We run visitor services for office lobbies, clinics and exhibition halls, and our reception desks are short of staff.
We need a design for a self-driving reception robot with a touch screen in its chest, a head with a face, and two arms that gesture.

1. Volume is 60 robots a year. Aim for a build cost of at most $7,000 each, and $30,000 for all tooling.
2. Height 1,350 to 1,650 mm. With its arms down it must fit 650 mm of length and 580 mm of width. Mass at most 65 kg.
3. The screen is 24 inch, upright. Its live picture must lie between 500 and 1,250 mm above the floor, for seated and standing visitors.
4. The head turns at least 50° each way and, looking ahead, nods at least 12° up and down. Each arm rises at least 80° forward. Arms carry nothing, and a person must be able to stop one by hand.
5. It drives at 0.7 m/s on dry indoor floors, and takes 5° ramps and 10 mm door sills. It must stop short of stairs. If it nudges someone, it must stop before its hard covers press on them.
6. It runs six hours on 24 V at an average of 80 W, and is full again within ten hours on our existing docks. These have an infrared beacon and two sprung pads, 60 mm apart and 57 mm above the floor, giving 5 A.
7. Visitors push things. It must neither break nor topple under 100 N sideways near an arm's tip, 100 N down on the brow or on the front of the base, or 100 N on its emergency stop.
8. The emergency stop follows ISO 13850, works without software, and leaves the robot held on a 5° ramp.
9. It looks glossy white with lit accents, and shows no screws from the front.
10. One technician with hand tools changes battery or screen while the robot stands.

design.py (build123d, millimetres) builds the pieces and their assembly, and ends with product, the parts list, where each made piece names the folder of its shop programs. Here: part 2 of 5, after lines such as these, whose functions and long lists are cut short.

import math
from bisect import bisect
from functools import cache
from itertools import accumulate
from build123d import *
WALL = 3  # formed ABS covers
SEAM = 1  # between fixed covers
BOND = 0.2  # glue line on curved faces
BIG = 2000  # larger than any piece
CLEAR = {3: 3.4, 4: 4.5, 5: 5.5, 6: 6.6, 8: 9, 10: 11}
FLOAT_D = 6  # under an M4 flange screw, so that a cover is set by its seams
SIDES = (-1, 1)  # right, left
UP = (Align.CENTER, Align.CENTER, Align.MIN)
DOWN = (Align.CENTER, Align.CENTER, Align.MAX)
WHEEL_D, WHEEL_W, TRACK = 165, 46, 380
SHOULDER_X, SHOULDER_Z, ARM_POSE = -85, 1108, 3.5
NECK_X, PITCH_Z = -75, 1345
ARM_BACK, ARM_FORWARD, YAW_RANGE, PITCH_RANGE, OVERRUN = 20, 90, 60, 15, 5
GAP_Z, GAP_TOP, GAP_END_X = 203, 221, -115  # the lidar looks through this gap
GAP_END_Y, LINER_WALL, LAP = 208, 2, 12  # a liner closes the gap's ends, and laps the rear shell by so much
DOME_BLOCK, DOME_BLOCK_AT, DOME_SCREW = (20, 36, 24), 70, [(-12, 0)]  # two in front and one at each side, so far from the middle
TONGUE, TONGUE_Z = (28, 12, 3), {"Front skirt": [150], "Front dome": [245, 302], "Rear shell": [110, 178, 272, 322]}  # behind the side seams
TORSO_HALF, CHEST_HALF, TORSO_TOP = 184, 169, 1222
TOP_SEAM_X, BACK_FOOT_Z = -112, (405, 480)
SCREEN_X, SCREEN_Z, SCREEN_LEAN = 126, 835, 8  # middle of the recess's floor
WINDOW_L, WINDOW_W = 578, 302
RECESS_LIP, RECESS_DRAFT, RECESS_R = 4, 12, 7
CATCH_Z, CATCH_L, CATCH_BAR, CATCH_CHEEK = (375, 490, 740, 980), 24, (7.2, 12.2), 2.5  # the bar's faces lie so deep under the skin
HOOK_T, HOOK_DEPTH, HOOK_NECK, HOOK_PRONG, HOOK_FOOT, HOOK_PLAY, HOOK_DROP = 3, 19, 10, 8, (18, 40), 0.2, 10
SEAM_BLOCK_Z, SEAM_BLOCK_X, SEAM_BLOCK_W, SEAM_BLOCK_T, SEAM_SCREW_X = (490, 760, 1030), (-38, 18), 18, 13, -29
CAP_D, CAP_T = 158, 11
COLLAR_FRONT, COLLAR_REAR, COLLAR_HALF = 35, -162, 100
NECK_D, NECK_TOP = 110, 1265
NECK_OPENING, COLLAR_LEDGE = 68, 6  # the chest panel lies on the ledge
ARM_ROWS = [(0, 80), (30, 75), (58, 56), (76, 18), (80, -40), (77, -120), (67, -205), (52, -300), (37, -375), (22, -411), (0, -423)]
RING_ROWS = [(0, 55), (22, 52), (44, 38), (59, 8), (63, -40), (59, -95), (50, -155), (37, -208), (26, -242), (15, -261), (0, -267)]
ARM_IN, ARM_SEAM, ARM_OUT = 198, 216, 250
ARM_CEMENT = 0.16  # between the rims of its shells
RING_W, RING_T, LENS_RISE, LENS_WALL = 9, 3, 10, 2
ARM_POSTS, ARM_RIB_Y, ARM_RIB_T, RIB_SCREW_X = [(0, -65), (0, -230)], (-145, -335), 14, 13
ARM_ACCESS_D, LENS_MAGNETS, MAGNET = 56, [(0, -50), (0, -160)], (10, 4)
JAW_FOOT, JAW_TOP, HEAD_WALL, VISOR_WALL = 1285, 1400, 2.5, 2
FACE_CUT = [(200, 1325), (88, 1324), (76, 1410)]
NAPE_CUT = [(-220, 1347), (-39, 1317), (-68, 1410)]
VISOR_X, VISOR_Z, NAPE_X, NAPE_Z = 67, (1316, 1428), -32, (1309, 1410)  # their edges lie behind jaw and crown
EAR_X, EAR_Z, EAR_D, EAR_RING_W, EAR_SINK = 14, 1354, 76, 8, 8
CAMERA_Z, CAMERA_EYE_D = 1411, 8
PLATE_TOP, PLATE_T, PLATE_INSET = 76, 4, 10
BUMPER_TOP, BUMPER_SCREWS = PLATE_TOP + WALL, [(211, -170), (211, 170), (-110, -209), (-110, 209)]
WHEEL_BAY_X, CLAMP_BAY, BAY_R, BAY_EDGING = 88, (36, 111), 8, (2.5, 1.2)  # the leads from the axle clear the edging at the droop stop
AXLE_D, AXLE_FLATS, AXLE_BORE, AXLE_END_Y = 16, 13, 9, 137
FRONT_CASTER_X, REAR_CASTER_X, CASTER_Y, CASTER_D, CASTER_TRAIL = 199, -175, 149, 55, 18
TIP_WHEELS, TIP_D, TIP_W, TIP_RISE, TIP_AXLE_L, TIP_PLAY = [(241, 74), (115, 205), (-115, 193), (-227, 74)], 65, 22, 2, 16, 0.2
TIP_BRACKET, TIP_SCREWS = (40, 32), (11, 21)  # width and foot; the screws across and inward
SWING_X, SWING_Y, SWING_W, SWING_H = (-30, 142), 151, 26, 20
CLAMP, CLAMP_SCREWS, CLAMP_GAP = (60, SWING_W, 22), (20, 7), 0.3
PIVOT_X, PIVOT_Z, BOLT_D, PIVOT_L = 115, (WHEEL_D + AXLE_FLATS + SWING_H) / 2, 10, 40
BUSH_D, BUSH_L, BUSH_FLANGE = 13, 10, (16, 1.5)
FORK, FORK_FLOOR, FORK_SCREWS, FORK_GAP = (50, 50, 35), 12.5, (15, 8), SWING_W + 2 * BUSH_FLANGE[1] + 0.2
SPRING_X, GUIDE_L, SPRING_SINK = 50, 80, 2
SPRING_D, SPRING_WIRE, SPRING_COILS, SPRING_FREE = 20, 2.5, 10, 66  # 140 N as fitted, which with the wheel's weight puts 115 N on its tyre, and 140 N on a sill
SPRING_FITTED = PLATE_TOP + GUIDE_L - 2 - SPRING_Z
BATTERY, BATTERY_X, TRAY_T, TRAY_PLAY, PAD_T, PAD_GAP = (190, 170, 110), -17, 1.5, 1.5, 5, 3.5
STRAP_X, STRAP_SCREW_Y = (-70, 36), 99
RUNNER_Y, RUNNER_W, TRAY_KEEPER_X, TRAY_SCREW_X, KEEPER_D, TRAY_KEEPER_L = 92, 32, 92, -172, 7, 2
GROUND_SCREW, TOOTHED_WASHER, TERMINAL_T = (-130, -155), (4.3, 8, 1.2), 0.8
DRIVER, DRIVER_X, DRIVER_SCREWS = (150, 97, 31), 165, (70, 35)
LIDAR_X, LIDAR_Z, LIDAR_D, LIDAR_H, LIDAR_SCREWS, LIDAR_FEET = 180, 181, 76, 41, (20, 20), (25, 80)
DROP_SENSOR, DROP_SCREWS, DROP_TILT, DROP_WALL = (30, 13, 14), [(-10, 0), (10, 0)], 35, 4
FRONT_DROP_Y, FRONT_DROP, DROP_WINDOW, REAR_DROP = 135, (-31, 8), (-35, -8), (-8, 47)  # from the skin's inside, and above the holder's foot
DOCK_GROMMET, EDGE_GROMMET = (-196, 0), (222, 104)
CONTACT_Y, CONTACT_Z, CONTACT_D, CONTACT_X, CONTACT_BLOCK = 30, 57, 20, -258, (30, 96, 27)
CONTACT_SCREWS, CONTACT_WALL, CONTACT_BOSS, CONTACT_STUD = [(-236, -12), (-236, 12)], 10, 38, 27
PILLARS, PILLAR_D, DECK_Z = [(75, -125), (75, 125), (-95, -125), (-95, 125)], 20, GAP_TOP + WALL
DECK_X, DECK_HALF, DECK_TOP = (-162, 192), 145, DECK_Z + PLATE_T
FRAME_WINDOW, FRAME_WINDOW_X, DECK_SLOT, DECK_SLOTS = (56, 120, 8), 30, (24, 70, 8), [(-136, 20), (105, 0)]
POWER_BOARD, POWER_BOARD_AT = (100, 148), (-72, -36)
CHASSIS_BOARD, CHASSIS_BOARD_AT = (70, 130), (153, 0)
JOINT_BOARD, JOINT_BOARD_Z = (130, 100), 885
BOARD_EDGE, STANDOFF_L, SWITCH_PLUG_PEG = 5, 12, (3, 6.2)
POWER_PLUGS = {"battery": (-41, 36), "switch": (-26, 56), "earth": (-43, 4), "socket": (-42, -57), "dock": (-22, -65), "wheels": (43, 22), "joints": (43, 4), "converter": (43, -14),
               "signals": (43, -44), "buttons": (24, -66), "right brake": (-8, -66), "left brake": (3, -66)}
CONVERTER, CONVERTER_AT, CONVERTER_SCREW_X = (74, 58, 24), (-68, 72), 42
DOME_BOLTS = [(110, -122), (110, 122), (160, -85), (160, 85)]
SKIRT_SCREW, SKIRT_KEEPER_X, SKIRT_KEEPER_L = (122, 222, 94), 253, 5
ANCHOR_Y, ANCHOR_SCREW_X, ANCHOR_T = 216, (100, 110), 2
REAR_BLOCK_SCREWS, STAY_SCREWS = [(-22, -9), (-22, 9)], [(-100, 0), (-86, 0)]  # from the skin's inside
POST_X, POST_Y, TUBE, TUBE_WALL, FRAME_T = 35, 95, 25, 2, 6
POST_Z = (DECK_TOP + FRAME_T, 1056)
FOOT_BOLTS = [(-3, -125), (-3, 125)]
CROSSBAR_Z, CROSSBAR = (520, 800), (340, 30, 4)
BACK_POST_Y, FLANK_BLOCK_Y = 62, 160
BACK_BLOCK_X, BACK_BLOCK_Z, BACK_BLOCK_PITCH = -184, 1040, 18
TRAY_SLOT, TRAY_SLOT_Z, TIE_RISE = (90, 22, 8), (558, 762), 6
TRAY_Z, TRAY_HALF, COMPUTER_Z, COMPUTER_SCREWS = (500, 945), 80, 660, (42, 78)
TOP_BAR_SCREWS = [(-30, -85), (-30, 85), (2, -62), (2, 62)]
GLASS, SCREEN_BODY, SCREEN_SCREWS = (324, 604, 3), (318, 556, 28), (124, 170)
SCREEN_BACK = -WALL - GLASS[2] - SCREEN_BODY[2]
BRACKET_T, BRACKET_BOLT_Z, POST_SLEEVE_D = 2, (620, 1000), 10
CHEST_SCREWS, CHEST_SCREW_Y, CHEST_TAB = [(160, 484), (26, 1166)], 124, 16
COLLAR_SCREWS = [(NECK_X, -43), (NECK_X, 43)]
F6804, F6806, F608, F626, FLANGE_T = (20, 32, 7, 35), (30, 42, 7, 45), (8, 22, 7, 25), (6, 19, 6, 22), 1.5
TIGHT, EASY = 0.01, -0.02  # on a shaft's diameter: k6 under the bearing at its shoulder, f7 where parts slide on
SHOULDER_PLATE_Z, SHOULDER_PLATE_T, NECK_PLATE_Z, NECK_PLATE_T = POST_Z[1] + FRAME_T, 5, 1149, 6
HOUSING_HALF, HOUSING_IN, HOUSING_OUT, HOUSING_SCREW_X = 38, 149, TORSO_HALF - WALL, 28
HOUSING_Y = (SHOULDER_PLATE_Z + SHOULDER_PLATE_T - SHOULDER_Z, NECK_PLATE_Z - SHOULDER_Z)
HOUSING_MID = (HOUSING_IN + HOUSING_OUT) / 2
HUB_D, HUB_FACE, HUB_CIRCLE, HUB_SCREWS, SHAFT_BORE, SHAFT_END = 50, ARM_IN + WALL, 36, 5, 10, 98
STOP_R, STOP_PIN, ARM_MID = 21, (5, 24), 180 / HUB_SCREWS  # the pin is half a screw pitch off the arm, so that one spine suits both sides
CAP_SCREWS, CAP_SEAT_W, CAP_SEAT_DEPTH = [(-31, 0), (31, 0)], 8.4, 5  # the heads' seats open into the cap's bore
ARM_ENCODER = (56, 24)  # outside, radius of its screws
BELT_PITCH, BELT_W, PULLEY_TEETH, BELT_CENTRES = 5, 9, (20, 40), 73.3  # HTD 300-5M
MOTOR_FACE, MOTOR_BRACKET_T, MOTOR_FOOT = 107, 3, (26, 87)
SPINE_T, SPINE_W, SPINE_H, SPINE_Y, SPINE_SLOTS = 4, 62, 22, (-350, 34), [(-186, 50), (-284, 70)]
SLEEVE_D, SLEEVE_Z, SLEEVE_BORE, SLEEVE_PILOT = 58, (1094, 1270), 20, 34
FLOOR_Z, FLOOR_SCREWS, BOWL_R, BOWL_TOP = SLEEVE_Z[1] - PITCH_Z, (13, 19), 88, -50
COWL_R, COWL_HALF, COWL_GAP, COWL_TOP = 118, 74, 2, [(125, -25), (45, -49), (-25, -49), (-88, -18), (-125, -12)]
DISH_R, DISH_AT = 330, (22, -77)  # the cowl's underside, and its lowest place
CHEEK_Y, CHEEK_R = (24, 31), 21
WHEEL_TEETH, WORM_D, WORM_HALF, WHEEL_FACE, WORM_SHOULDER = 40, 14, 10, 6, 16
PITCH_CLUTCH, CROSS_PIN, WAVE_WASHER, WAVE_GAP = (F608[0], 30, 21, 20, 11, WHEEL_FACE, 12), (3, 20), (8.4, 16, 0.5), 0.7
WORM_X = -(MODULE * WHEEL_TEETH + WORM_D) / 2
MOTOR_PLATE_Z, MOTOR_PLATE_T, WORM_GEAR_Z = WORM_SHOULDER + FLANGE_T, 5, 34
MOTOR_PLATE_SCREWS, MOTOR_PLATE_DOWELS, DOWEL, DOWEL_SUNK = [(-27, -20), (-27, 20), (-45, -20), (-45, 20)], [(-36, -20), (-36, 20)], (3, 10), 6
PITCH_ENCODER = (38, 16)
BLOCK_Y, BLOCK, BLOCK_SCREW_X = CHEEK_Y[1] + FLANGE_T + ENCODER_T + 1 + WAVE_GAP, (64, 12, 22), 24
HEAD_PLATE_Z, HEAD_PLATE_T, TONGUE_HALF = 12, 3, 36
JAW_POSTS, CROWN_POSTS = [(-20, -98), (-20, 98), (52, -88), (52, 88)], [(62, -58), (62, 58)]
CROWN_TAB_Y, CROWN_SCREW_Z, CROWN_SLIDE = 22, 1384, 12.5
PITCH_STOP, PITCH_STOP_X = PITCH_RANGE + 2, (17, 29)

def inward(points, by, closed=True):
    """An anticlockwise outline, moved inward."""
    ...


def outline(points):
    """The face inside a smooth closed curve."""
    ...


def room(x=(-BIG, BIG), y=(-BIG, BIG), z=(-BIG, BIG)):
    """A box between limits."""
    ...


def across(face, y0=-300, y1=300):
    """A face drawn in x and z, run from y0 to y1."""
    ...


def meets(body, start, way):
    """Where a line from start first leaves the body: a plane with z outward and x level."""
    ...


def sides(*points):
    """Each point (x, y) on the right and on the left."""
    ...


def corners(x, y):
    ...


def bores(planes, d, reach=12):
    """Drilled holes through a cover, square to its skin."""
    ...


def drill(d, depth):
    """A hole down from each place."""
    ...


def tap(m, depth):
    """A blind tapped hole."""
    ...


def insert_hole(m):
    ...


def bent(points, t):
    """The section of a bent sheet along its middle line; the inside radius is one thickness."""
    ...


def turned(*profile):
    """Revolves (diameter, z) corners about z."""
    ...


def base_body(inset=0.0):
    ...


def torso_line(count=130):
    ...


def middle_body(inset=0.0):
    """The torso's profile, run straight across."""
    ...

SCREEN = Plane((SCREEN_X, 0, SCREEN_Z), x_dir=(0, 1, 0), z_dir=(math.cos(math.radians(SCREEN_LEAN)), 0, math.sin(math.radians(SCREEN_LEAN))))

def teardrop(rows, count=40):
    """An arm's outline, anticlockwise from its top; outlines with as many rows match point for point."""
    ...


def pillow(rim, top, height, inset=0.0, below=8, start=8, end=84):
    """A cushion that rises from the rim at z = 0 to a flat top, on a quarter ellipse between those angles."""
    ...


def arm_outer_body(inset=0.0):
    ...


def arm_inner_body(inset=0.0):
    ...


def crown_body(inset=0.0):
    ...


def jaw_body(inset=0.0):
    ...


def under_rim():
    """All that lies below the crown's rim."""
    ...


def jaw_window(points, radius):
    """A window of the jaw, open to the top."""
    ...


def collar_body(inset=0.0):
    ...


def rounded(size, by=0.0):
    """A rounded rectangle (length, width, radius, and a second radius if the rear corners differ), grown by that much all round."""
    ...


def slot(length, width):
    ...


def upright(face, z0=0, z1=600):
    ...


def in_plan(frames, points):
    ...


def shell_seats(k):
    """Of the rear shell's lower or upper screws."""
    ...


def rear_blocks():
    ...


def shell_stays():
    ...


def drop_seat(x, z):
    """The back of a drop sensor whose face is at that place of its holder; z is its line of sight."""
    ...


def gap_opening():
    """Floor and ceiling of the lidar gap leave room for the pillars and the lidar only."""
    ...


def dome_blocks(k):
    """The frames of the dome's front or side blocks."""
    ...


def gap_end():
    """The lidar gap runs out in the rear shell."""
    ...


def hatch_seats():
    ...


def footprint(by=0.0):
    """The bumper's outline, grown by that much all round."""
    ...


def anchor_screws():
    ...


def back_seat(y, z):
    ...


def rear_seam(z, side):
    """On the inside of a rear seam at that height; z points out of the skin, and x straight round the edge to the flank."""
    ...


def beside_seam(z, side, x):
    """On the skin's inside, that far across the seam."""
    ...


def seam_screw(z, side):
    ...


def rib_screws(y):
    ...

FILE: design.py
def ring_slots():
    """Four slots under the light ring."""
    middle = inward(teardrop(RING_ROWS), RING_W / 2)
    return [Wire([Edge.make_spline([Vector(p) for p in middle[a:b]])]).offset_2d(2.5) for a, b in ((1, 17), (18, 37), (44, 63), (64, 80))]


@cache
def make_arm_outer_shell():
    with BuildPart() as shell:
        add(arm_outer_body())
        add(arm_outer_body(WALL), mode=Mode.SUBTRACT)
        split(bisect_by=Plane.XY.offset(ARM_CEMENT / 2))
        with Locations((0, 0, ARM_OUT - ARM_SEAM)):
            Hole(ARM_ACCESS_D / 2, 5)
        add([upright(Face(rim), ARM_OUT - ARM_SEAM - 4, 60) for rim in ring_slots()], mode=Mode.SUBTRACT)
    return shell.part


@cache
def make_arm_ring():
    with BuildPart() as ring:
        with BuildSketch():
            add(outline(teardrop(RING_ROWS)))
            add(outline(inward(teardrop(RING_ROWS), RING_W)), mode=Mode.SUBTRACT)
        extrude(amount=RING_T)
    return ring.part


@cache
def lens_body(inset=0.0):
    rim = inward(teardrop(RING_ROWS), RING_W + 0.5)
    return pillow(rim, [(x * 0.25, -95 + (y + 95) * 0.7) for x, y in rim], LENS_RISE, inset, below=2.5, start=22, end=86)


@cache
def make_arm_lens():
    with BuildPart() as lens:
        add(lens_body())
        add(lens_body(LENS_WALL), mode=Mode.SUBTRACT)
        split(bisect_by=Plane.XY)
    return lens.part


# ================================================================ Windows of the head: origin on the pitch axis
VISOR_INSET = HEAD_WALL + BOND


@cache
def nape_seats():
    return [meets(jaw_body(VISOR_INSET), (0, side * CROWN_TAB_Y, CROWN_SCREW_Z - PITCH_Z), (-1, 0, 0)) for side in SIDES]


def camera_seat():
    return Plane((meets(jaw_body(VISOR_INSET), (0, 0, CAMERA_Z - PITCH_Z), (1, 0, 0)).origin), x_dir=(0, 1, 0), z_dir=(1, 0, 0))


def make_visor():
    with BuildPart() as visor:
        add(jaw_body(VISOR_INSET))
        add(jaw_body(VISOR_INSET + VISOR_WALL), mode=Mode.SUBTRACT)
        add(room(x=(VISOR_X, BIG), z=[z - PITCH_Z for z in VISOR_Z]), mode=Mode.INTERSECT)
        add(bores([camera_seat()], CAMERA_EYE_D), mode=Mode.SUBTRACT)
    return visor.part


def make_rear_window():
    with BuildPart() as window:
        add(jaw_body(VISOR_INSET))
        add(jaw_body(VISOR_INSET + VISOR_WALL), mode=Mode.SUBTRACT)
        add(room(x=(-BIG, NAPE_X), z=[z - PITCH_Z for z in NAPE_Z]), mode=Mode.INTERSECT)
        add(bores(nape_seats(), CLEAR[3]), mode=Mode.SUBTRACT)
    return window.part


# ================================================================ Printed covers and blocks
def make_collar():
    """It stands on two neck posts, and stays there when the chest panel comes off."""
    wall, r, foot = 2.5, NECK_D / 2, TORSO_TOP - WALL
    plan = Pos((COLLAR_FRONT + COLLAR_REAR) / 2, 0) * rounded((COLLAR_FRONT - COLLAR_REAR, 2 * COLLAR_HALF, 6), COLLAR_LEDGE)
    with BuildPart() as collar:
        add(collar_body())
        add(upright(plan, 1170, TORSO_TOP) & middle_body(WALL + 2 * BOND))
        with BuildSketch(Plane.XZ * Pos(NECK_X, 0)):
            with BuildLine():
                flare = ThreePointArc((r, NECK_TOP - 6), (r + 2.5, NECK_TOP - 15), (r + 9, NECK_TOP - 22))
                Polyline(flare @ 1, (r + 14, foot), (0, foot), (0, NECK_TOP), (r - 1, NECK_TOP), (r, NECK_TOP - 1), flare @ 0)
            make_face()
        revolve(axis=Axis((NECK_X, 0, 0), (0, 0, 1)))
        add(collar_body(wall) - Solid.make_cylinder(r, 60, Plane((NECK_X, 0, foot))), mode=Mode.SUBTRACT)
        add(middle_body(WALL + 2 * BOND + wall), mode=Mode.SUBTRACT)
        add(room(x=(-BIG, TOP_SEAM_X), z=(0, TORSO_TOP + 0.8)), mode=Mode.SUBTRACT)  # the back cover slides under it
        with Locations((NECK_X, 0, NECK_TOP)):
            drill(2 * (r - wall), NECK_TOP - TORSO_TOP - 4)
            drill(NECK_OPENING, 60)
        with Locations(*[(x, y, TORSO_TOP + 4) for x, y in COLLAR_SCREWS]):
            drill(CLEAR[4], 4 + WALL)
    return collar.part


@cache
def make_shoulder_cap():
    with BuildPart() as cap:
        Cylinder(CAP_D / 2, CAP_T, align=UP)
        fillet(cap.edges().sort_by(Axis.Z)[-1], 5)
        add(turned((80, 0), (CAP_D - 6, 0), (CAP_D - 6, CAP_T - 5), (CAP_D - 11, CAP_T - 2.5), (80, CAP_T - 2.5)), mode=Mode.SUBTRACT)
        with Locations((0, 0, CAP_T)):
            drill(HUB_D + 3, CAP_T)
            with Locations(*CAP_SCREWS):
                drill(CLEAR[4], CAP_T)
        with BuildSketch(Plane.XY.offset(CAP_T)):
            SlotCenterPoint((0, 0), CAP_SCREWS[1], CAP_SEAT_W)
        extrude(amount=-CAP_SEAT_DEPTH, mode=Mode.SUBTRACT)
    return cap.part


@cache
def ear_seats():
    return [meets(jaw_body(), (EAR_X, 0, EAR_Z - PITCH_Z), (0, side, 0)) for side in SIDES]


def cowl_body(by=0.0):
    """The ball with its flat sides, grown by that much."""
    return Rot(90, 0, 90) * Solid.make_sphere(COWL_R + by) & room(y=(-COWL_HALF - by, COWL_HALF + by))


def over_cowl():
    """All that lies above the walls of cowl and socket, which overlap from stop to stop."""
    return across(Face(Wire.make_polygon([*COWL_TOP, (COWL_TOP[-1][0], 200), (COWL_TOP[0][0], 200)])))


def make_jaw():
    with BuildPart() as jaw:
        add(jaw_body())
        posts = [Solid.make_cylinder(5.5, 100, Plane((x, y, HEAD_PLATE_Z), z_dir=(0, 0, -1))) for x, y in JAW_POSTS]
        pods = [Solid.make_cylinder(EAR_D / 2 + 3, 30, seat.offset(-EAR_SINK - HEAD_WALL)) for seat in ear_seats()]
        sole = room(z=(-BIG, JAW_FOOT + HEAD_WALL - PITCH_Z))  # joins the socket's wall to the skin all round
        add(jaw_body(HEAD_WALL).cut(*posts, *pods, sole, cowl_body(COWL_GAP + HEAD_WALL) - over_cowl()), mode=Mode.SUBTRACT)
        add([room(z=(JAW_TOP - PITCH_Z, BIG)), jaw_window(FACE_CUT, 16), jaw_window(NAPE_CUT, 6)], mode=Mode.SUBTRACT)
        split(bisect_by=Plane.XY.offset(JAW_FOOT - PITCH_Z))
        add(cowl_body(COWL_GAP), mode=Mode.SUBTRACT)
        with Locations(*[(x, y, HEAD_PLATE_Z) for x, y in JAW_POSTS]):
            insert_hole(4)
        with Locations(*[seat.offset(10) for seat in ear_seats()]):
            drill(EAR_D + 0.6, EAR_SINK + 10)
            with Locations((0, -33)):
                drill(7, EAR_SINK + 14)
    return jaw.part


def make_crown():
    """Its posts hook into the head plate's slots as it slides back; two screws at the nape keep it there."""
    with BuildPart() as crown:
        add(crown_body())
        posts = [Solid.make_cylinder(8, 200, Plane((x, y, HEAD_PLATE_Z + HEAD_PLATE_T))) for x, y in CROWN_POSTS]
        tabs = [seat.location * room(x=(-7, 7), y=(-7, 7), z=(-VISOR_WALL - 2 * BOND, -13))
                + Plane(seat.origin, x_dir=seat.x_dir, z_dir=(seat.z_dir.X, seat.z_dir.Y, 0)).location * room(x=(-6, 6), y=(4, 80), z=(-VISOR_WALL - 1, -12)) for seat in nape_seats()]
        add([crown_body(HEAD_WALL), under_rim()], mode=Mode.SUBTRACT)
        add([part - (room(z=(60, 300)) - crown_body(1)) for part in posts + tabs])
        with Locations(*[(x, y, HEAD_PLATE_Z + HEAD_PLATE_T) for x, y in CROWN_POSTS]):
            add(turned((0, 1), (7.4, 1), (7.4, -HEAD_PLATE_T - 0.4), (12, -HEAD_PLATE_T - 0.4), (13, -HEAD_PLATE_T - 1.2), (13, -7), (0, -7)))
        with Locations(*[seat.offset(-VISOR_WALL - 2 * BOND) for seat in nape_seats()]):
            insert_hole(3)
    return crown.part


@cache
def make_ear_ring():
    with BuildPart() as ring:
        with BuildSketch():
            Circle(EAR_D / 2)
            Circle(EAR_D / 2 - EAR_RING_W, mode=Mode.SUBTRACT)
        extrude(amount=4)
    return ring.part


@cache
def make_ear_cap():
    r = EAR_D / 2 - EAR_RING_W - 0.3
    with BuildPart() as cap:
        with BuildSketch(Plane.XZ):
            with BuildLine():
                dome = TangentArc((0, EAR_SINK + 1), (r, EAR_SINK - 2), tangent=(1, 0))
                Polyline(dome @ 1, (r, 0), (r - 4, 0), (r - 4, 3.5), (0, 6), dome @ 0)
            make_face()
        revolve(axis=Axis.Z)
    return cap.part


def make_front_skirt_block():
    """Bonded inside the skirt's front; its fork slides under the keeper on the bumper. Origin at the keeper's foot."""
    low, high, half = BOND / 2, SKIRT_KEEPER_L - 0.3, KEEPER_D / 2 + 0.3
    with BuildPart() as block:
        with BuildSketch(Plane.XZ):
            Polygon((-9, low), (26, low), (36, 10), (36, 26), (25, 26), (11, high), (-6, high), (-9, high - 2), align=None)
        extrude(amount=14, both=True)
        add(Pos(-SKIRT_KEEPER_X, 0, -BUMPER_TOP) * base_body(WALL + BOND / 2), mode=Mode.INTERSECT)
        with BuildSketch():
            Polygon((-9, -half - 2), (-6, -half), (6, -half), (6, half), (-6, half), (-9, half + 2), align=None)
        extrude(amount=SKIRT_KEEPER_L, mode=Mode.SUBTRACT)
    return block.part


@cache
def make_left_skirt_block():
    """Bonded inside the skirt's side. Origin on its screw, at the anchor."""
    with BuildPart() as block:
        add(room(x=(0, 30), y=(-7, 30), z=(-8, 12)))
        add(Pos(SKIRT_SCREW).inverse() * base_body(WALL + BOND / 2), mode=Mode.INTERSECT)
        with Locations(Plane.YZ.reverse()):
            insert_hole(4)
    return block.part


def make_right_skirt_block():
    return mirror(make_left_skirt_block(), Plane.XZ)


def sensor_wall(seat):
    """Corners (x, z) of the wall that a drop sensor is screwed to, from its front foot over the top."""
    return [tuple(seat.from_local_coords((0, up, back)))[::2] for up, back in ((-10, 0), (7, 0), (7, -DROP_WALL), (-10, -DROP_WALL))]


def shell_boss(frame, seat):
    """The boss that the rear shell is screwed to, on a piece that stands in that frame."""
    with Locations(frame.inverse() * seat.offset(-WALL - BOND / 2).location):
        Cylinder(5.5, 16, align=DOWN)
        insert_hole(4)


@cache
def make_rear_skirt_block():
    """Screwed to the chassis over the bumper; it carries a drop sensor and the rear shell."""
    seat = drop_seat(*REAR_DROP)
    with BuildPart() as block:
        with BuildSketch(Plane.XZ):
            Polygon((-33, 0), (-12, 0), (-12, 26), (-25, 36), *sensor_wall(seat), (-33, 42), align=None)
        extrude(amount=DROP_SENSOR[0] / 2, both=True)
        shell_boss(rear_blocks()[0], shell_seats(0)[0])
        with Locations(seat), Locations(*DROP_SCREWS):
            drill(CLEAR[3], DROP_WALL)
        with Locations(*level(REAR_BLOCK_SCREWS, 0, -Z)):
            insert_hole(4)
    return block.part


@cache
def make_shell_stay():
    """Reaches from the deck to the rear shell."""
    with BuildPart() as stay:
        add(room(x=(STAY_SCREWS[0][0] - 7, -9), y=(-7, 7), z=(0, 17)))
        shell_boss(shell_stays()[0], shell_seats(1)[0])
        with Locations(*level(STAY_SCREWS, 0, -Z)):
            insert_hole(4)
    return stay.part


@cache
def make_sensor_holder():
    """Bonded onto the dome's floor; its lip stands in the window that the drop sensor looks through."""
    seat, lip = drop_seat(*FRONT_DROP), DROP_WINDOW[0]
    with BuildPart() as holder:
        with BuildSketch(Plane.XZ):
            Polygon((-64, 0), (lip, 0), (lip, -2.5), (lip + 3, -2.5), (lip + 3, 2), (-48, 2), *sensor_wall(seat), (-56, 3), (-64, 3), align=None)
            fillet(vertices().sort_by(Axis.Y)[-1], 2)
        extrude(amount=DROP_SENSOR[0] / 2, both=True)
        with Locations(seat), Locations(*DROP_SCREWS):
            drill(CLEAR[3], DROP_WALL)
    return holder.part


@cache
def make_seam_tongue():
    """Its half at +x is bonded inside one cover; the bevelled half slides behind the next, and keeps the two flush."""
    half, t = TONGUE[0] / 2, TONGUE[2]
    with BuildPart() as tongue:
        with BuildSketch(Plane.XZ):
            Polygon((half, 0), (0, 0), (-half, -t / 2), (-half, -t), (half, -t), align=None)
        extrude(amount=TONGUE[1] / 2, both=True)
    return tongue.part


@cache
def make_left_gap_liner():
    """Bonded inside the rear shell. It carries the lidar gap's floor and ceiling on over the wheel, and closes the gap along the lidar's last ray."""
    t, near, far = LINER_WALL, gap_opening().bounding_box().max.Y, GAP_END_X - LAP
    slope = (GAP_END_Y - near) / GAP_END_X
    beyond = lambda y: upright(Face(Wire.make_polygon([(0, y), (0, 300), (far, 300), (far, y + slope * far)])))
    with BuildPart() as liner:
        add(room(x=(far, -SEAM / 2), y=(near, 300), z=(GAP_Z - LAP, GAP_TOP + LAP)))
        add(base_body(WALL + t), mode=Mode.SUBTRACT)
        add(beyond(near) & across(Face(gap_end().outer_wire().offset_2d(t))) & room(x=(far, -SEAM / 2)))
        add(beyond(near + t * math.hypot(1, slope)) & across(gap_end()), mode=Mode.SUBTRACT)
        add(base_body(WALL + BOND / 2), mode=Mode.INTERSECT)
    return liner.part


def make_right_gap_liner():
    return mirror(make_left_gap_liner(), Plane.XZ)


def dome_block(k):
    """Cemented inside the dome, and screwed from under the dome's floor."""
    depth, width, height = DOME_BLOCK
    with BuildPart() as block:
        with BuildSketch(Plane.XZ):
            Polygon((-depth, 0), (WALL, 0), (WALL, height), (-depth / 2, height), (-depth, height - depth / 2), align=None)
        extrude(amount=width / 2, both=True)
        add(dome_blocks(k)[0].inverse() * base_body(WALL + BOND), mode=Mode.INTERSECT)
        with Locations(*level(DOME_SCREW, 0, -Z)):
            insert_hole(4)
    return block.part


@cache
def make_front_dome_block():
    return dome_block(0)


@cache
def make_side_dome_block():
    return dome_block(1)


@cache
def front_seam(z, side):
    """On the outside of a front seam at that height; z points out of the skin, and x across to the flank."""
    seat = meets(middle_body(), (0, side * CHEST_HALF, z), (1, 0, 0))
    return Plane(seat.origin, x_dir=Y * side, z_dir=seat.z_dir)


HOOK_X, HOOK_RISE = (-SEAM / 2 - HOOK_T, -SEAM / 2), (CATCH_L + HOOK_NECK) / 2 + 1


def seam_catch(z):
    """Cemented into the flank's rounded front edge. The hook's foot lies on its bar, and the prong behind it, beside its cheek."""
    _, _, deep, wide = min(torso_line(), key=lambda row: math.dist(row[:2], tuple(front_seam(z, 1).origin)[::2]))
    gap, (near, far), (inner, outer) = WALL + BOND, CATCH_BAR, (HOOK_X[0] - HOOK_PLAY, HOOK_X[1] + HOOK_PLAY)
    with BuildPart() as catch:
        with BuildSketch(Plane.XZ):
            with Locations((0, -deep)):
                Ellipse(wide - gap, deep - gap)
                Rectangle(wide, deep, align=Align.MIN, mode=Mode.INTERSECT)
            Polygon((0, -near), (inner - CATCH_CHEEK, -near), (inner - CATCH_CHEEK, -HOOK_DEPTH), (inner, -HOOK_DEPTH), (inner, -far), (outer, -far),
                    (outer, -deep - 4), (wide - gap, -deep - 4), (wide - gap, -deep), (0, -deep), align=None)
        extrude(amount=CATCH_L / 2, both=True)
    return catch.part


@cache
def make_lower_seam_catch():
    return seam_catch(CATCH_Z[2])


@cache
def make_upper_seam_catch():
    return seam_catch(CATCH_Z[3])


def seam_hook(reach):
    """Cemented behind the chest panel's edge, over that reach. It has a tapered prong at each end, and so suits either side."""
    face, foot, slope = WALL + BOND, CATCH_BAR[0] - HOOK_PLAY, math.tan(math.radians(RECESS_DRAFT))
    root, tip = HOOK_NECK / 2, HOOK_NECK / 2 + HOOK_PRONG
    with BuildPart() as hook:
        with BuildSketch(Plane.XZ):
            Polygon((HOOK_X[1], -face), (-reach, -face), (-reach - (HOOK_DEPTH - face) * slope, -HOOK_DEPTH), (HOOK_X[1], -HOOK_DEPTH), align=None)
            fillet(vertices().sort_by_distance((-reach, -face, 0))[0], RECESS_R - WALL)
        extrude(amount=HOOK_FOOT[1] / 2, both=True)
        for end in SIDES:
            add(room(y=(end * root, end * BIG), z=(-BIG, -foot)), mode=Mode.SUBTRACT)
            for y, thick, front in ((root, HOOK_T, CATCH_BAR[1]), (tip, HOOK_T - 1, CATCH_BAR[1] + 2)):
                with BuildSketch(Plane.XZ.offset(-end * y)), Locations((HOOK_X[1], -HOOK_DEPTH)):
                    Rectangle(thick, HOOK_DEPTH - front, align=(Align.MAX, Align.MIN))
            loft(ruled=True)
    return hook.part


@cache
def make_lower_seam_hook():
    return seam_hook(HOOK_FOOT[0])


@cache
def make_upper_seam_hook():
    """It lies against the wall of the screen's recess too."""
    depth = max(SCREEN.to_local_coords(front_seam(z + HOOK_RISE, 1).origin).Z for z in CATCH_Z[2:])
    return seam_hook(CHEST_HALF - WINDOW_W / 2 - RECESS_LIP - (depth - WALL) * math.tan(math.radians(RECESS_DRAFT)) - WALL - BOND)


def seam_block(z):
    """Cemented inside the flank's rear edge, it reaches under the back cover, which is screwed down onto it."""
    seam, (start, end) = rear_seam(z, 1), SEAM_BLOCK_X
    seats = [beside_seam(z, 1, start + (end - start) * k / 4) for k in range(5)]
    face, back = ([tuple(seam.to_local_coords(seat.offset(-depth).origin))[::2] for seat in seats] for depth in (BOND, SEAM_BLOCK_T))
    with BuildPart() as block:
        with BuildSketch(Plane.XZ):
            with BuildLine():
                ThreePointArc(face[:3])
                ThreePointArc(face[2:])
                Polyline(face[-1], (face[-1][0], face[-1][1] - WALL), *back[2::-1], face[0])
            make_face()
            fillet(vertices().sort_by(Axis.X)[:2], 2)
        extrude(amount=SEAM_BLOCK_W / 2, both=True)
        with Locations(seam.location.inverse() * seam_screw(z, 1).offset(-WALL).location):
            insert_hole(4)
    return block.part


@cache
def make_lower_seam_block():
    return seam_block(SEAM_BLOCK_Z[0])


@cache
def make_middle_seam_block():
    return seam_block(SEAM_BLOCK_Z[1])


@cache
def make_upper_seam_block():
    return seam_block(SEAM_BLOCK_Z[2])


def hatch_tab(k):
    """Bonded inside the rear shell, it reaches under the hatch."""
    seat, way = hatch_seats()[k], (-1, 1)[k]
    with BuildPart() as tab:
        add(room(x=(-14, 14), y=(-8 * way, 32 * way), z=(-WALL - 12, 2)))
        add(seat.location.inverse() * base_body(WALL + BOND), mode=Mode.INTERSECT)
        with Locations((0, 0, 0)):
            drill(5, WALL + 13)
    return tab.part


def make_lower_hatch_tab():
    return hatch_tab(0)


def make_upper_hatch_tab():
    return hatch_tab(1)


@cache
def make_flank_block():
    """Origin on its screw, at the crossbar; +y is bonded to the flank."""
    reach = TORSO_HALF - WALL - FLANK_BLOCK_Y
    with BuildPart() as block:
        with BuildSketch():
            Polygon((0, -7), (16, -7), (46, reach - 5), (46, reach), (30, reach), (0, reach - 7), align=None)
        extrude(amount=10, both=True)
        with Locations(Plane.YZ.reverse()):
            insert_hole(4)
    return block.part


def chest_block(k):
    """Origin on its screw, at the screen bracket's tab; bonded inside the chest panel."""
    x, z = CHEST_SCREWS[k]
    with BuildPart() as block:
        add(room(x=(0, 42), y=(-10, 10), z=(-8, 10)))
        add(Pos(-x, 0, -z) * middle_body(WALL + BOND / 2), mode=Mode.INTERSECT)
        with Locations(Plane.YZ.reverse()):
            insert_hole(4)
    return block.part


@cache
def make_lower_chest_block():
    return chest_block(0)


@cache
def make_upper_chest_block():
    return chest_block(1)


CROSSBAR_X = POST_X - TUBE / 2 - CROSSBAR[2]


def back_post(k):
    """Origin on its screw, at the crossbar; the back cover lies on its far end."""
    end = Plane(Pos(-CROSSBAR_X, 0, -CROSSBAR_Z[k]) * back_seat(0, CROSSBAR_Z[k]).offset(-WALL).location)
    with BuildPart() as post:
        add(room(x=(-200, 0), y=(-8, 8), z=(-9, 11)))
        split(bisect_by=end, keep=Keep.BOTTOM)
        add(room(x=(-BIG, post.part.bounding_box().min.X + 1)), mode=Mode.SUBTRACT)
        with Locations(Plane.YZ, end):
            insert_hole(4)
    return post.part


@cache
def make_lower_back_post():
    return back_post(0)


@cache
def make_upper_back_post():
    return back_post(1)


@cache
def make_back_block():
    """Hangs under the shoulder plate, and backs the cover beside the stop button."""
    end = Plane(Pos(-BACK_BLOCK_X, 0, -SHOULDER_PLATE_Z) * back_seat(0, BACK_BLOCK_Z).offset(-WALL).location)
    with BuildPart() as block:
        add(room(x=(end.origin.X - 4, 8), y=(-16, 16), z=(end.origin.Z - 10, 0)))
        split(bisect_by=end, keep=Keep.BOTTOM)
        with Locations(end, *[Pos(0, side * BACK_BLOCK_PITCH / 2) for side in SIDES]):
            insert_hole(4)
    return block.part


ARM_POST_L = ARM_OUT - WALL - HUB_FACE - SPINE_T


@cache
def make_arm_post():
    with BuildPart() as post:
        add(turned((0, 0), (20, 0), (20, ARM_POST_L - 6), (28, ARM_POST_L - 2), (28, ARM_POST_L), (0, ARM_POST_L)))
        with Locations(Plane.XY.reverse()):
            insert_hole(4)
    return post.part


def arm_rib(y):
    """Origin as for the outer shell. It straddles the spine, is screwed to its web, and laps both shells across their seam."""
    gap, along = WALL + BOND / 2, (y - ARM_RIB_T / 2, y + ARM_RIB_T / 2)
    web, top = HUB_FACE + SPINE_T - ARM_SEAM, ARM_OUT - ARM_SEAM - WALL
    breadth = lambda rows: min((abs(b) for b, h in teardrop(rows, 200) if along[0] <= h <= along[1]), default=0)
    with BuildPart() as rib:
        add(room(x=(gap + 2 - breadth(ARM_ROWS), breadth(ARM_ROWS) - gap - 2), y=along, z=(-1, 1)))  # relieved for the seam's cement
        add(arm_outer_body(gap) & room(y=along, z=(1, BIG)))
        add(Rot(0, 180, 0) * arm_inner_body(gap) & room(y=along, z=(-BIG, -1)))
        add(room(x=(-SPINE_W / 2, SPINE_W / 2), z=(-BIG, web)), mode=Mode.SUBTRACT)
        for side in SIDES:
            add(room(x=(side * (SPINE_W / 2 - 2 * SPINE_T - 0.5), side * (SPINE_W / 2 + 0.5)), z=(-BIG, web - SPINE_T + SPINE_H + 0.5)), mode=Mode.SUBTRACT)
            if breadth(RING_ROWS):
                add(room(x=(side * (breadth(RING_ROWS) - RING_W - 2), side * BIG), z=(top - 3, BIG)), mode=Mode.SUBTRACT)  # the light strip passes
        with Locations(*level(rib_screws(y), web, -Z)):
            insert_hole(4)
    return rib.part


@cache
def make_upper_arm_rib():
    return arm_rib(ARM_RIB_Y[0])


@cache
def make_lower_arm_rib():
    return arm_rib(ARM_RIB_Y[1])


def make_contact_block():
    """Origin under the chassis plate, on the face that the contacts bear on. Their nuts and terminals lie open beside its boss."""
    length, width, height = CONTACT_BLOCK
    with BuildPart() as block:
        with BuildSketch():
            Rectangle(CONTACT_WALL, width, align=(Align.MIN, Align.CENTER))
            Rectangle(length, CONTACT_BOSS, align=(Align.MIN, Align.CENTER))
            fillet(vertices(), 2)
        extrude(amount=-height)
        with Locations(*[Plane((0, side * CONTACT_Y, CONTACT_Z - PLATE_TOP + PLATE_T), z_dir=(-1, 0, 0)) for side in SIDES]):
            drill(CLEAR[6], CONTACT_WALL)
        with Locations(*[(x - CONTACT_X, y) for x, y in CONTACT_SCREWS]):
            insert_hole(4)
    return block.part


def chamfered_bore(d, low, high):
    return turned((0, high), (d + 1, high), (d, high - 0.5), (d, low + 0.5), (d + 1, low), (0, low))

def pitch_stop(way, side):
    """A buttress on which a pitch block lands flat, tied to the cheek by a web."""
    angle, (near, far) = math.radians(PITCH_STOP), PITCH_STOP_X
    top = lambda x: (way * x, (HEAD_PLATE_Z - BLOCK[2]) / math.cos(angle) - x * math.tan(angle))
    face = Face(Wire.make_polygon([top(near), top(far), (way * far, FLOOR_Z), (way * near, FLOOR_Z)]))
    return across(face, side * BLOCK_Y, side * (BLOCK_Y + BLOCK[1])) + room(x=(way * near, way * CHEEK_R), y=(side * CHEEK_Y[1], side * BLOCK_Y), z=(FLOOR_Z + 1, -30))


def hub_cradle(side):
    """The slip hub lies in it until the shaft is through, and on it while its pin is driven."""
    r, near = PITCH_CLUTCH[1] / 2 + 0.4, WHEEL_FACE / 2 + 1.5
    with BuildPart() as cradle:
        add(room(x=(-14, 8), y=(side * near, side * 14), z=(-CHEEK_R, -9)))
        add(room(x=(-8, 8), y=(side * 14, side * CHEEK_Y[0]), z=(-CHEEK_R, -r)))
        add(across(Pos(r, 0) * slot(4 * r, 2 * r)), mode=Mode.SUBTRACT)
    return cradle.part


def make_neck_bracket():
    """Origin on the pitch axis. It carries the pitch shaft and the worm, and its cowl fills the jaw's socket."""
    wall, r = 2.5, NECK_D / 2 - 5
    on_ball = lambda radius, x=None, z=None: (x, -math.sqrt(radius ** 2 - x ** 2)) if z is None else (math.sqrt(radius ** 2 - z ** 2), z)
    dish = lambda radius: Pos(DISH_AT[0], 0, DISH_AT[1] + DISH_R) * Rot(90, 0, 90) * Solid.make_sphere(radius)
    with BuildPart() as bracket:
        add(cowl_body() & dish(DISH_R))
        add(cowl_body(-wall) & dish(DISH_R - wall), mode=Mode.SUBTRACT)
        add(over_cowl(), mode=Mode.SUBTRACT)
        Cylinder(r - wall / 2, BIG, mode=Mode.SUBTRACT)
        Sphere(BOWL_R - wall / 2, mode=Mode.SUBTRACT)
        with BuildSketch(Plane.XZ):
            with BuildLine():
                outside = RadiusArc(on_ball(BOWL_R, r), on_ball(BOWL_R, z=BOWL_TOP), -BOWL_R)
                inside = RadiusArc(on_ball(BOWL_R - wall, z=BOWL_TOP), on_ball(BOWL_R - wall, z=FLOOR_Z + 6), BOWL_R - wall)
                Line(outside @ 1, inside @ 0)
                Polyline(inside @ 1, (11, FLOOR_Z + 6), (11, FLOOR_Z - 3), (SLEEVE_PILOT / 2 - 1, FLOOR_Z - 3), (SLEEVE_PILOT / 2 - 0.2, FLOOR_Z - 2), (SLEEVE_PILOT / 2 - 0.2, FLOOR_Z),
                         (r - wall, FLOOR_Z), (r - wall, FLOOR_Z - 14), (r, FLOOR_Z - 14), outside @ 0)
            make_face()
        revolve(axis=Axis.Z)
        for side in SIDES:
            with BuildSketch(Plane.XZ.offset(-side * sum(CHEEK_Y) / 2)):
                Circle(CHEEK_R)
                Rectangle(2 * CHEEK_R, -FLOOR_Z - 5, align=(Align.CENTER, Align.MAX))
            extrude(amount=(CHEEK_Y[1] - CHEEK_Y[0]) / 2, both=True)
            add(room(x=(-50, -20), y=(side * 15.5, side * 25), z=(-30, MOTOR_PLATE_Z)))
            add(room(x=(-44, -20), y=(side * 21, side * 25), z=(FLOOR_Z + 5, -30)))
        add(room(x=(-40, -14.5), y=(-14, 14), z=(-MOTOR_PLATE_Z - 6, -MOTOR_PLATE_Z)))
        add(room(x=(-40, -20), y=(-16, 16), z=(-MOTOR_PLATE_Z - 6, -MOTOR_PLATE_Z)))
        add([pitch_stop(way, side) & Solid.make_sphere(BOWL_R - 1) for way in SIDES for side in SIDES])
        add([hub_cradle(side) for side in SIDES])
        with Locations(Plane.XZ):
            add(chamfered_bore(F608[1], -CHEEK_Y[1], CHEEK_Y[1]), mode=Mode.SUBTRACT)
        with Locations(*[Plane((0, CHEEK_Y[1], side * PITCH_ENCODER[1]), z_dir=(0, 1, 0)) for side in SIDES]):
            insert_hole(3)
        with Locations((WORM_X, 0, -MOTOR_PLATE_Z)):
            add(chamfered_bore(F626[1], -6, 0), mode=Mode.SUBTRACT)
        with Locations(*[(x, y, MOTOR_PLATE_Z) for x, y in MOTOR_PLATE_SCREWS]):
            insert_hole(3)
        with Locations(*[(x, y, MOTOR_PLATE_Z) for x, y in MOTOR_PLATE_DOWELS]):
            drill(DOWEL[0] + EASY, DOWEL_SUNK + 2)
        with Locations(*[(x, y, FLOOR_Z + 6) for x, y in corners(*FLOOR_SCREWS)]):
            drill(CLEAR[4], 6)
    return bracket.part


# ================================================================ Chassis
def around(centre, points):
    return [(centre[0] + x, centre[1] + y) for x, y in points]


def fork_screws():
    return [p for centre in sides((PIVOT_X, SWING_Y)) for p in around(centre, corners(*FORK_SCREWS))]


def keeper_taps():
    return sides((TRAY_KEEPER_X, RUNNER_Y)) + [(SKIRT_KEEPER_X, 0)]


def strap_screws():
    return sides(*[(x, STRAP_SCREW_Y) for x in STRAP_X])


def chassis_taps():
    return around((DRIVER_X, 0), corners(*DRIVER_SCREWS)) + around((LIDAR_X, 0), corners(*LIDAR_FEET)) + sides((TRAY_SCREW_X, RUNNER_Y)) + BUMPER_SCREWS + anchor_screws() + [GROUND_SCREW]


def tip_frames():
    """On the axle of each anti-tip wheel, at its bracket; z points along the axle, y up."""
    return [side_frame(x, TIP_RISE + TIP_D / 2, side, y) for x, y in TIP_WHEELS for side in SIDES]


def tip_screws():
    return sides(*[(x + way * TIP_SCREWS[0], y - TIP_SCREWS[1]) for x, y in TIP_WHEELS for way in SIDES])


def holes(d, points):
    with Locations(*points):
        Circle(d / 2, mode=Mode.SUBTRACT)


def make_chassis_plate():
    with BuildPart() as plate:
        with BuildSketch():
            add(footprint(-PLATE_INSET))
            with Locations(*sides((0, TRACK / 2 + 23))):
                RectangleRounded(2 * WHEEL_BAY_X, 2 * 23 + WHEEL_W + 8, BAY_R, mode=Mode.SUBTRACT)
            with Locations(*sides((0, TRACK / 2))):
                RectangleRounded(2 * CLAMP_BAY[0], TRACK - 2 * CLAMP_BAY[1], BAY_R, mode=Mode.SUBTRACT)
            holes(CLEAR[10], sides((FRONT_CASTER_X, CASTER_Y), (REAR_CASTER_X, CASTER_Y)))
            holes(CLEAR[8], PILLARS)
            holes(8.2, sides((SPRING_X, SWING_Y)))
            holes(CLEAR[5], fork_screws())
            holes(CLEAR[4], in_plan(rear_blocks(), REAR_BLOCK_SCREWS) + CONTACT_SCREWS)
            holes(12, [DOCK_GROMMET, EDGE_GROMMET])
            holes(6, tip_screws())
            holes(5, keeper_taps())
            holes(4, chassis_taps())
        extrude(amount=PLATE_T)
    return plate.part


@cache
def make_tip_bracket():
    t, top, (width, foot) = PLATE_T, PLATE_TOP - PLATE_T - TIP_RISE - TIP_D / 2, TIP_BRACKET
    with BuildPart() as bracket:
        with BuildSketch(Plane.YZ):
            add(bent([(-13, -t / 2), (top - t / 2, -t / 2), (top - t / 2, -foot)], t))
        extrude(amount=width / 2, both=True)
        fillet(bracket.edges().filter_by(Axis.Z).group_by(Axis.Y)[0], 13)
        drill(8.2, t)
        with Locations(*[Plane((way * TIP_SCREWS[0], top, -TIP_SCREWS[1]), z_dir=(0, 1, 0)) for way in SIDES]):
            drill(CLEAR[6], t)
    return bracket.part


@cache
def make_axle_clamp():
    """Its slot is shallower than the axle's flats, so that the screws squeeze the axle onto the swing arm."""
    with BuildPart() as clamp:
        Box(*CLAMP, align=UP)
        Box(AXLE_D + 0.2, CLAMP[1], AXLE_FLATS - CLAMP_GAP, align=UP, mode=Mode.SUBTRACT)
        with Locations(*corners(*CLAMP_SCREWS)):
            Hole(3)
    return clamp.part


@cache
def make_swing_arm():
    """Origin over the wheel's axle, level with the pivot."""
    with BuildPart() as arm:
        add(room(x=SWING_X, y=(-SWING_W / 2, SWING_W / 2), z=(-SWING_H / 2, SWING_H / 2)))
        with Locations(Plane.XZ * Pos(PIVOT_X, 0)):
            add(chamfered_bore(BUSH_D, -SWING_W / 2, SWING_W / 2), mode=Mode.SUBTRACT)
        with Locations((SPRING_X, 0, SWING_H / 2)):
            CounterBoreHole(BOLT_D / 2 + 2, SPRING_D / 2 + 0.5, SPRING_SINK)
        with Locations(*corners(*CLAMP_SCREWS)):
            Hole(CLEAR[6] / 2)
    return arm.part


@cache
def make_pivot_fork():
    """Origin on the chassis plate, under the pivot. The ends of its floor stop the swing arm both ways."""
    height = PIVOT_Z - PLATE_TOP
    with BuildPart() as fork:
        Box(*FORK, align=UP)
        with Locations((0, 0, height - FORK_FLOOR)):
            Box(FORK[0], FORK_GAP, FORK[2], align=UP, mode=Mode.SUBTRACT)
        chamfer(fork.edges().filter_by(Axis.X).group_by(Axis.Z)[-1].sort_by(Axis.Y)[1:3], 1)
        with Locations(*corners(*FORK_SCREWS)):
            Hole(2.5)
        for side, d in zip(SIDES, (8, BOLT_D)):
            with Locations(Plane((0, side * FORK[1] / 2, height), z_dir=(0, side, 0))):
                drill(d, FORK[1] / 2)
    return fork.part


@cache
def make_wheel_spring():
    # The room that its coils fill as fitted
    return turned((SPRING_D - 2 * SPRING_WIRE, 0), (SPRING_D, 0), (SPRING_D, SPRING_FITTED), (SPRING_D - 2 * SPRING_WIRE, SPRING_FITTED))


@cache
def make_skirt_anchor():
    """Origin on the bumper, under the face that the skirt's block lies on; its holes suit either side."""
    t, (x, y, z) = ANCHOR_T, SKIRT_SCREW
    with BuildPart() as anchor:
        with BuildSketch(Plane.XZ):
            add(bent([(ANCHOR_SCREW_X[0] - x - 6, t / 2), (-t / 2, t / 2), (-t / 2, z - BUMPER_TOP + 8)], t))
        extrude(amount=y - ANCHOR_Y + 8, both=True)
        with Locations(*level(sides(*[(foot - x, y - ANCHOR_Y) for foot in ANCHOR_SCREW_X]), t)):
            drill(CLEAR[4], t)
        with Locations(*level(sides((0, y - ANCHOR_Y)), z - BUMPER_TOP, X)):
            drill(FLOAT_D, t)
    return anchor.part


def make_battery_tray():
    """A drawer: its runners slide under two keepers in front, and two screws behind the deck hold it."""
    x, t, slot_half = BATTERY[0] / 2 + TRAY_PLAY + TRAY_T / 2, TRAY_T, KEEPER_D / 2 + 0.3
    rear, keeper = TRAY_SCREW_X - BATTERY_X, TRAY_KEEPER_X - BATTERY_X
    with BuildPart() as tray:
        with BuildSketch(Plane.XZ):
            add(bent([(-x, 24), (-x, t / 2), (x, t / 2), (x, 24)], t))
        extrude(amount=RUNNER_Y - RUNNER_W / 2 - 2 * t, both=True)
        with BuildSketch():
            Rectangle(BATTERY[0] - 4 * t, 2 * RUNNER_Y)
            with Locations(*sides(((rear + keeper) / 2, RUNNER_Y))):
                RectangleRounded(keeper - rear + 18, RUNNER_W, 4)
            with Locations(*sides((keeper, RUNNER_Y))):
                Polygon((9, slot_half + 3), (5, slot_half), (-slot_half, slot_half), (-slot_half, -slot_half), (5, -slot_half), (9, -slot_half - 3), align=None, mode=Mode.SUBTRACT)
            holes(CLEAR[4], sides((rear, RUNNER_Y)))
        extrude(amount=t)
        with Locations(*[(x - BATTERY_X, y, t) for x, y in strap_screws()]):
            drill(4, t)
    return tray.part


def hat(half, height, foot, t):
    """A hat section: half its clear width, its clear height, and how far its feet reach."""
    return bent([(-foot, t / 2), (-half - t / 2, t / 2), (-half - t / 2, height + t / 2), (half + t / 2, height + t / 2), (half + t / 2, t / 2), (foot, t / 2)], t)


@cache
def make_battery_strap():
    with BuildPart() as strap:
        with BuildSketch(Plane.YZ):
            add(hat(BATTERY[1] / 2 + 0.5, BATTERY[2] + PAD_GAP, STRAP_SCREW_Y + 9, TRAY_T))
        extrude(amount=12, both=True)
        with Locations(*[(0, side * STRAP_SCREW_Y, TRAY_T) for side in SIDES]):
            drill(CLEAR[4], TRAY_T)
    return strap.part


def make_lidar_bracket():
    height = LIDAR_Z - PLATE_TOP
    with BuildPart() as bracket:
        with BuildSketch(Plane.YZ):
            add(hat(LIDAR_FEET[1] - 14, height - TRAY_T, LIDAR_FEET[1] + 8, TRAY_T))
        extrude(amount=36, both=True)
        with Locations(*[(x, y, TRAY_T) for x, y in corners(*LIDAR_FEET)]):
            drill(CLEAR[4], TRAY_T)
        with Locations((0, 0, height)):
            drill(16, TRAY_T)
            with Locations(*corners(*LIDAR_SCREWS)):
                drill(CLEAR[3], TRAY_T)
    return bracket.part


CONTACT_PROFILE = [(4.6, -CONTACT_STUD), (6, 0.7 - CONTACT_STUD), (6, 0), (CONTACT_D, 0), (CONTACT_D, 14), (CONTACT_D - 4, 16)]


@cache
def make_charging_contact():
    return turned((0, -CONTACT_STUD), *CONTACT_PROFILE, (0, 16))


@cache
def make_pillar():
    length = DECK_Z - PLATE_TOP
    with BuildPart() as pillar:
        Cylinder(PILLAR_D / 2, length, align=UP)
        with Locations(Plane.XY.reverse(), Plane.XY.offset(length)):
            tap(8, 20)
    return pillar.part


def board_holes(size):
    return corners(size[0] / 2 - BOARD_EDGE, size[1] / 2 - BOARD_EDGE)


def deck_standoffs():
    return around(POWER_BOARD_AT, board_holes(POWER_BOARD)) + around(CHASSIS_BOARD_AT, board_holes(CHASSIS_BOARD))


def converter_screws():
    return around(CONVERTER_AT, [(-CONVERTER_SCREW_X, 0), (CONVERTER_SCREW_X, 0)])


def make_deck():
    with BuildPart() as deck:
        with BuildSketch():
            Polygon((DECK_X[0], -95), (-112, -DECK_HALF), (100, -DECK_HALF), (DECK_X[1], -75), (DECK_X[1], 75), (100, DECK_HALF), (-112, DECK_HALF), (DECK_X[0], 95), align=None)
            fillet(vertices(), 15)
            with Locations((FRAME_WINDOW_X, 0)):
                RectangleRounded(*FRAME_WINDOW, mode=Mode.SUBTRACT)
            with Locations(*DECK_SLOTS):
                RectangleRounded(*DECK_SLOT, mode=Mode.SUBTRACT)
            holes(CLEAR[4], DOME_BOLTS + in_plan(shell_stays(), STAY_SCREWS))
            holes(CLEAR[8], PILLARS + FOOT_BOLTS)
            holes(4.2, deck_standoffs())
            holes(4, converter_screws())
        extrude(amount=PLATE_T)
    return deck.part


def bare_board(size):
    with BuildPart() as board:
        with BuildSketch():
            RectangleRounded(*size, 3)
            holes(3.2, board_holes(size))
        extrude(amount=1.6)
    return board.part


def make_power_board():
    with BuildPart() as board:
        add(bare_board(POWER_BOARD))
        with Locations(POWER_PLUGS["earth"], *around(POWER_PLUGS["switch"], sides(SWITCH_PLUG_PEG))):
            Hole(1.5)
    return board.part


def make_chassis_board():
    return bare_board(CHASSIS_BOARD)


def make_joint_board():
    return bare_board(JOINT_BOARD)


# ================================================================ Torso frame
def make_frame_foot():
    with BuildPart() as foot:
        with BuildSketch():
            with Locations((36, 0)):
                RectangleRounded(108, 282, 10)
            with Locations((FRAME_WINDOW_X, 0)):
                RectangleRounded(*FRAME_WINDOW, mode=Mode.SUBTRACT)
            holes(CLEAR[8], PILLARS[:2] + FOOT_BOLTS)
            holes(8, sides((POST_X, POST_Y)))  # drains the posts
        extrude(amount=FRAME_T)
    return foot.part


@cache
def make_frame_post():
    with BuildPart() as post:
        with BuildSketch():
            RectangleRounded(TUBE, TUBE, 3)
            RectangleRounded(TUBE - 2 * TUBE_WALL, TUBE - 2 * TUBE_WALL, 3 - TUBE_WALL, mode=Mode.SUBTRACT)
        extrude(amount=POST_Z[1] - POST_Z[0])
        with Locations(*[Plane((0, -TUBE / 2, z - POST_Z[0]), z_dir=(0, -1, 0)) for z in BRACKET_BOLT_Z]):
            drill(POST_SLEEVE_D, TUBE)
    return post.part


@cache
def make_crossbar():
    with BuildPart() as bar:
        with BuildSketch():
            RectangleRounded(*CROSSBAR[:2], 4)
            holes(CLEAR[4], [(side * BACK_POST_Y, 0) for side in SIDES])
            holes(FLOAT_D, [(side * FLANK_BLOCK_Y, 0) for side in SIDES])
        extrude(amount=CROSSBAR[2])
    return bar.part


def make_top_bar():
    with BuildPart() as bar:
        with BuildSketch():
            Polygon((-42, -104), (8, -104), (16, -POST_Y - TUBE / 2 + 0.5), (50, -POST_Y - TUBE / 2 + 0.5), (50, POST_Y + TUBE / 2 - 0.5), (16, POST_Y + TUBE / 2 - 0.5), (8, 104), (-42, 104), align=None)
            fillet(vertices(), 3)
            holes(6, TOP_BAR_SCREWS)
        extrude(amount=FRAME_T)
    return bar.part


def tray_standoffs():
    return around((0, JOINT_BOARD_Z), board_holes(JOINT_BOARD))


def make_computer_tray():
    """x across the robot, y the height above the floor."""
    with BuildPart() as tray:
        with BuildSketch():
            with Locations((0, sum(TRAY_Z) / 2)):
                RectangleRounded(2 * TRAY_HALF, TRAY_Z[1] - TRAY_Z[0], 6)
            with Locations(*[(0, z) for z in TRAY_SLOT_Z]):
                RectangleRounded(*TRAY_SLOT, mode=Mode.SUBTRACT)
            holes(CLEAR[4], [(side * BACK_POST_Y, z) for z in CROSSBAR_Z for side in SIDES] + around((0, COMPUTER_Z), corners(*COMPUTER_SCREWS)))
            holes(4.2, tray_standoffs())
        extrude(amount=2)
    return tray.part


@cache
def make_left_screen_bracket():
    """Built on the screen's plane. Its flange and its two tabs face backward, so that screen and chest panel are unscrewed through the back."""
    t, web, half = BRACKET_T, POST_Y + TUBE / 2, CHEST_TAB / 2
    flat = lambda x, z: tuple(SCREEN.to_local_coords(Vector(x, 0, z)))[1:]
    edge = SCREEN_BACK - 2 * t - 2
    (low_x, low_z), (high_x, high_z) = CHEST_SCREWS
    roots = (low_x - 4 * t, high_x + 3 * t)
    with BuildPart() as bracket:
        with BuildSketch(Plane.YZ.offset(web)):
            Polygon(flat(24, 585), flat(roots[0] - 16, low_z - half), flat(roots[0], low_z - half), flat(roots[0], low_z + half), (-312, edge), (300, edge),
                    flat(roots[1] + 12, high_z + half - 2), flat(roots[1], high_z + half), flat(roots[1], high_z - half), flat(24, high_z - 50), align=None)
            fillet([v for v in vertices() if abs(v.X) < 320], 4)
            with Locations(*[flat(POST_X, z) for z in BRACKET_BOLT_Z]):
                SlotOverall(9, CLEAR[5], rotation=90 + SCREEN_LEAN, mode=Mode.SUBTRACT)
        extrude(amount=t)
        with BuildSketch(Plane.XZ):
            add(bent([(web + t / 2, edge - 1), (web + t / 2, SCREEN_BACK - t / 2), (SCREEN_SCREWS[0] + 10, SCREEN_BACK - t / 2)], t))
        extrude(amount=SCREEN_SCREWS[1] + 14, both=True)
        with Locations(*[(SCREEN_SCREWS[0], side * SCREEN_SCREWS[1], SCREEN_BACK) for side in SIDES]):
            drill(CLEAR[4], t)
        for (x, z), root in zip(CHEST_SCREWS, roots):
            with BuildSketch(SCREEN.location.inverse() * Pos(0, 0, z)):
                add(bent([(root, web + t / 2), (x - t / 2, web + t / 2), (x - t / 2, CHEST_SCREW_Y + 10)], t))
            extrude(amount=half, both=True)
            with Locations(SCREEN.location.inverse() * Plane((x, CHEST_SCREW_Y, z), z_dir=(1, 0, 0)).location):
                drill(FLOAT_D, t)
    return bracket.part


def make_right_screen_bracket():
    return mirror(make_left_screen_bracket(), Plane.YZ)


# ================================================================ Shoulders
def housing_screws():
    return around((SHOULDER_X, 0), sides((-HOUSING_SCREW_X, HOUSING_MID), (HOUSING_SCREW_X, HOUSING_MID)))


def motor_foot_screws():
    return [(SHOULDER_X - BELT_CENTRES + way * MOTOR_FOOT[0], side * MOTOR_FOOT[1]) for side in SIDES for way in SIDES]


def back_block_screws():
    return sides(*[(BACK_BLOCK_X, BACK_POST_Y + way * BACK_BLOCK_PITCH / 2) for way in SIDES])


def make_shoulder_plate():
    with BuildPart() as plate:
        with BuildSketch():
            right = [(-196, -118), (-150, -118), (-126, -178), (-44, -178), (-44, -140), (14, -90)]
            Polygon(*right, *[(x, -y) for x, y in right[::-1]], align=None)
            fillet(vertices(), 5)
            with Locations((-85, 0)):
                RectangleRounded(70, 170, 12, mode=Mode.SUBTRACT)
            holes(CLEAR[6], TOP_BAR_SCREWS)
            holes(CLEAR[5], housing_screws())
            holes(CLEAR[4], back_block_screws())
            holes(5, motor_foot_screws())
        extrude(amount=SHOULDER_PLATE_T)
    return plate.part


def stop_groove():
    reach = ARM_MID + ARM_BACK + OVERRUN
    with BuildSketch() as sketch:
        SlotArc(Edge.make_circle(STOP_R, start_angle=270 - reach, end_angle=270 + reach), STOP_PIN[0] + 0.6)
    return sketch.face()


@cache
def make_shoulder_housing():
    """z = 0 is its outer face."""
    depth = HOUSING_OUT - HOUSING_IN
    with BuildPart() as housing:
        add(room(x=(-HOUSING_HALF, HOUSING_HALF), y=HOUSING_Y, z=(-depth, 0)))
        add(chamfered_bore(F6804[1], -depth, 0), mode=Mode.SUBTRACT)
        extrude(stop_groove(), 5, (0, 0, -1), mode=Mode.SUBTRACT)
        with Locations(*CAP_SCREWS):
            tap(4, 10)
        with Locations(*[Plane((0, side * ARM_ENCODER[1], -depth), z_dir=(0, 0, -1)) for side in SIDES]):
            tap(3, 8)
        with Locations(*[Plane((side * HOUSING_SCREW_X, y, -depth / 2), z_dir=(0, way, 0)) for y, way in zip(HOUSING_Y, SIDES) for side in SIDES]):
            tap(5, 13)
    return housing.part


HUB_BACK = HOUSING_OUT + FLANGE_T + 1
SHAFT_TOP = HUB_FACE + SPINE_T + 1.5
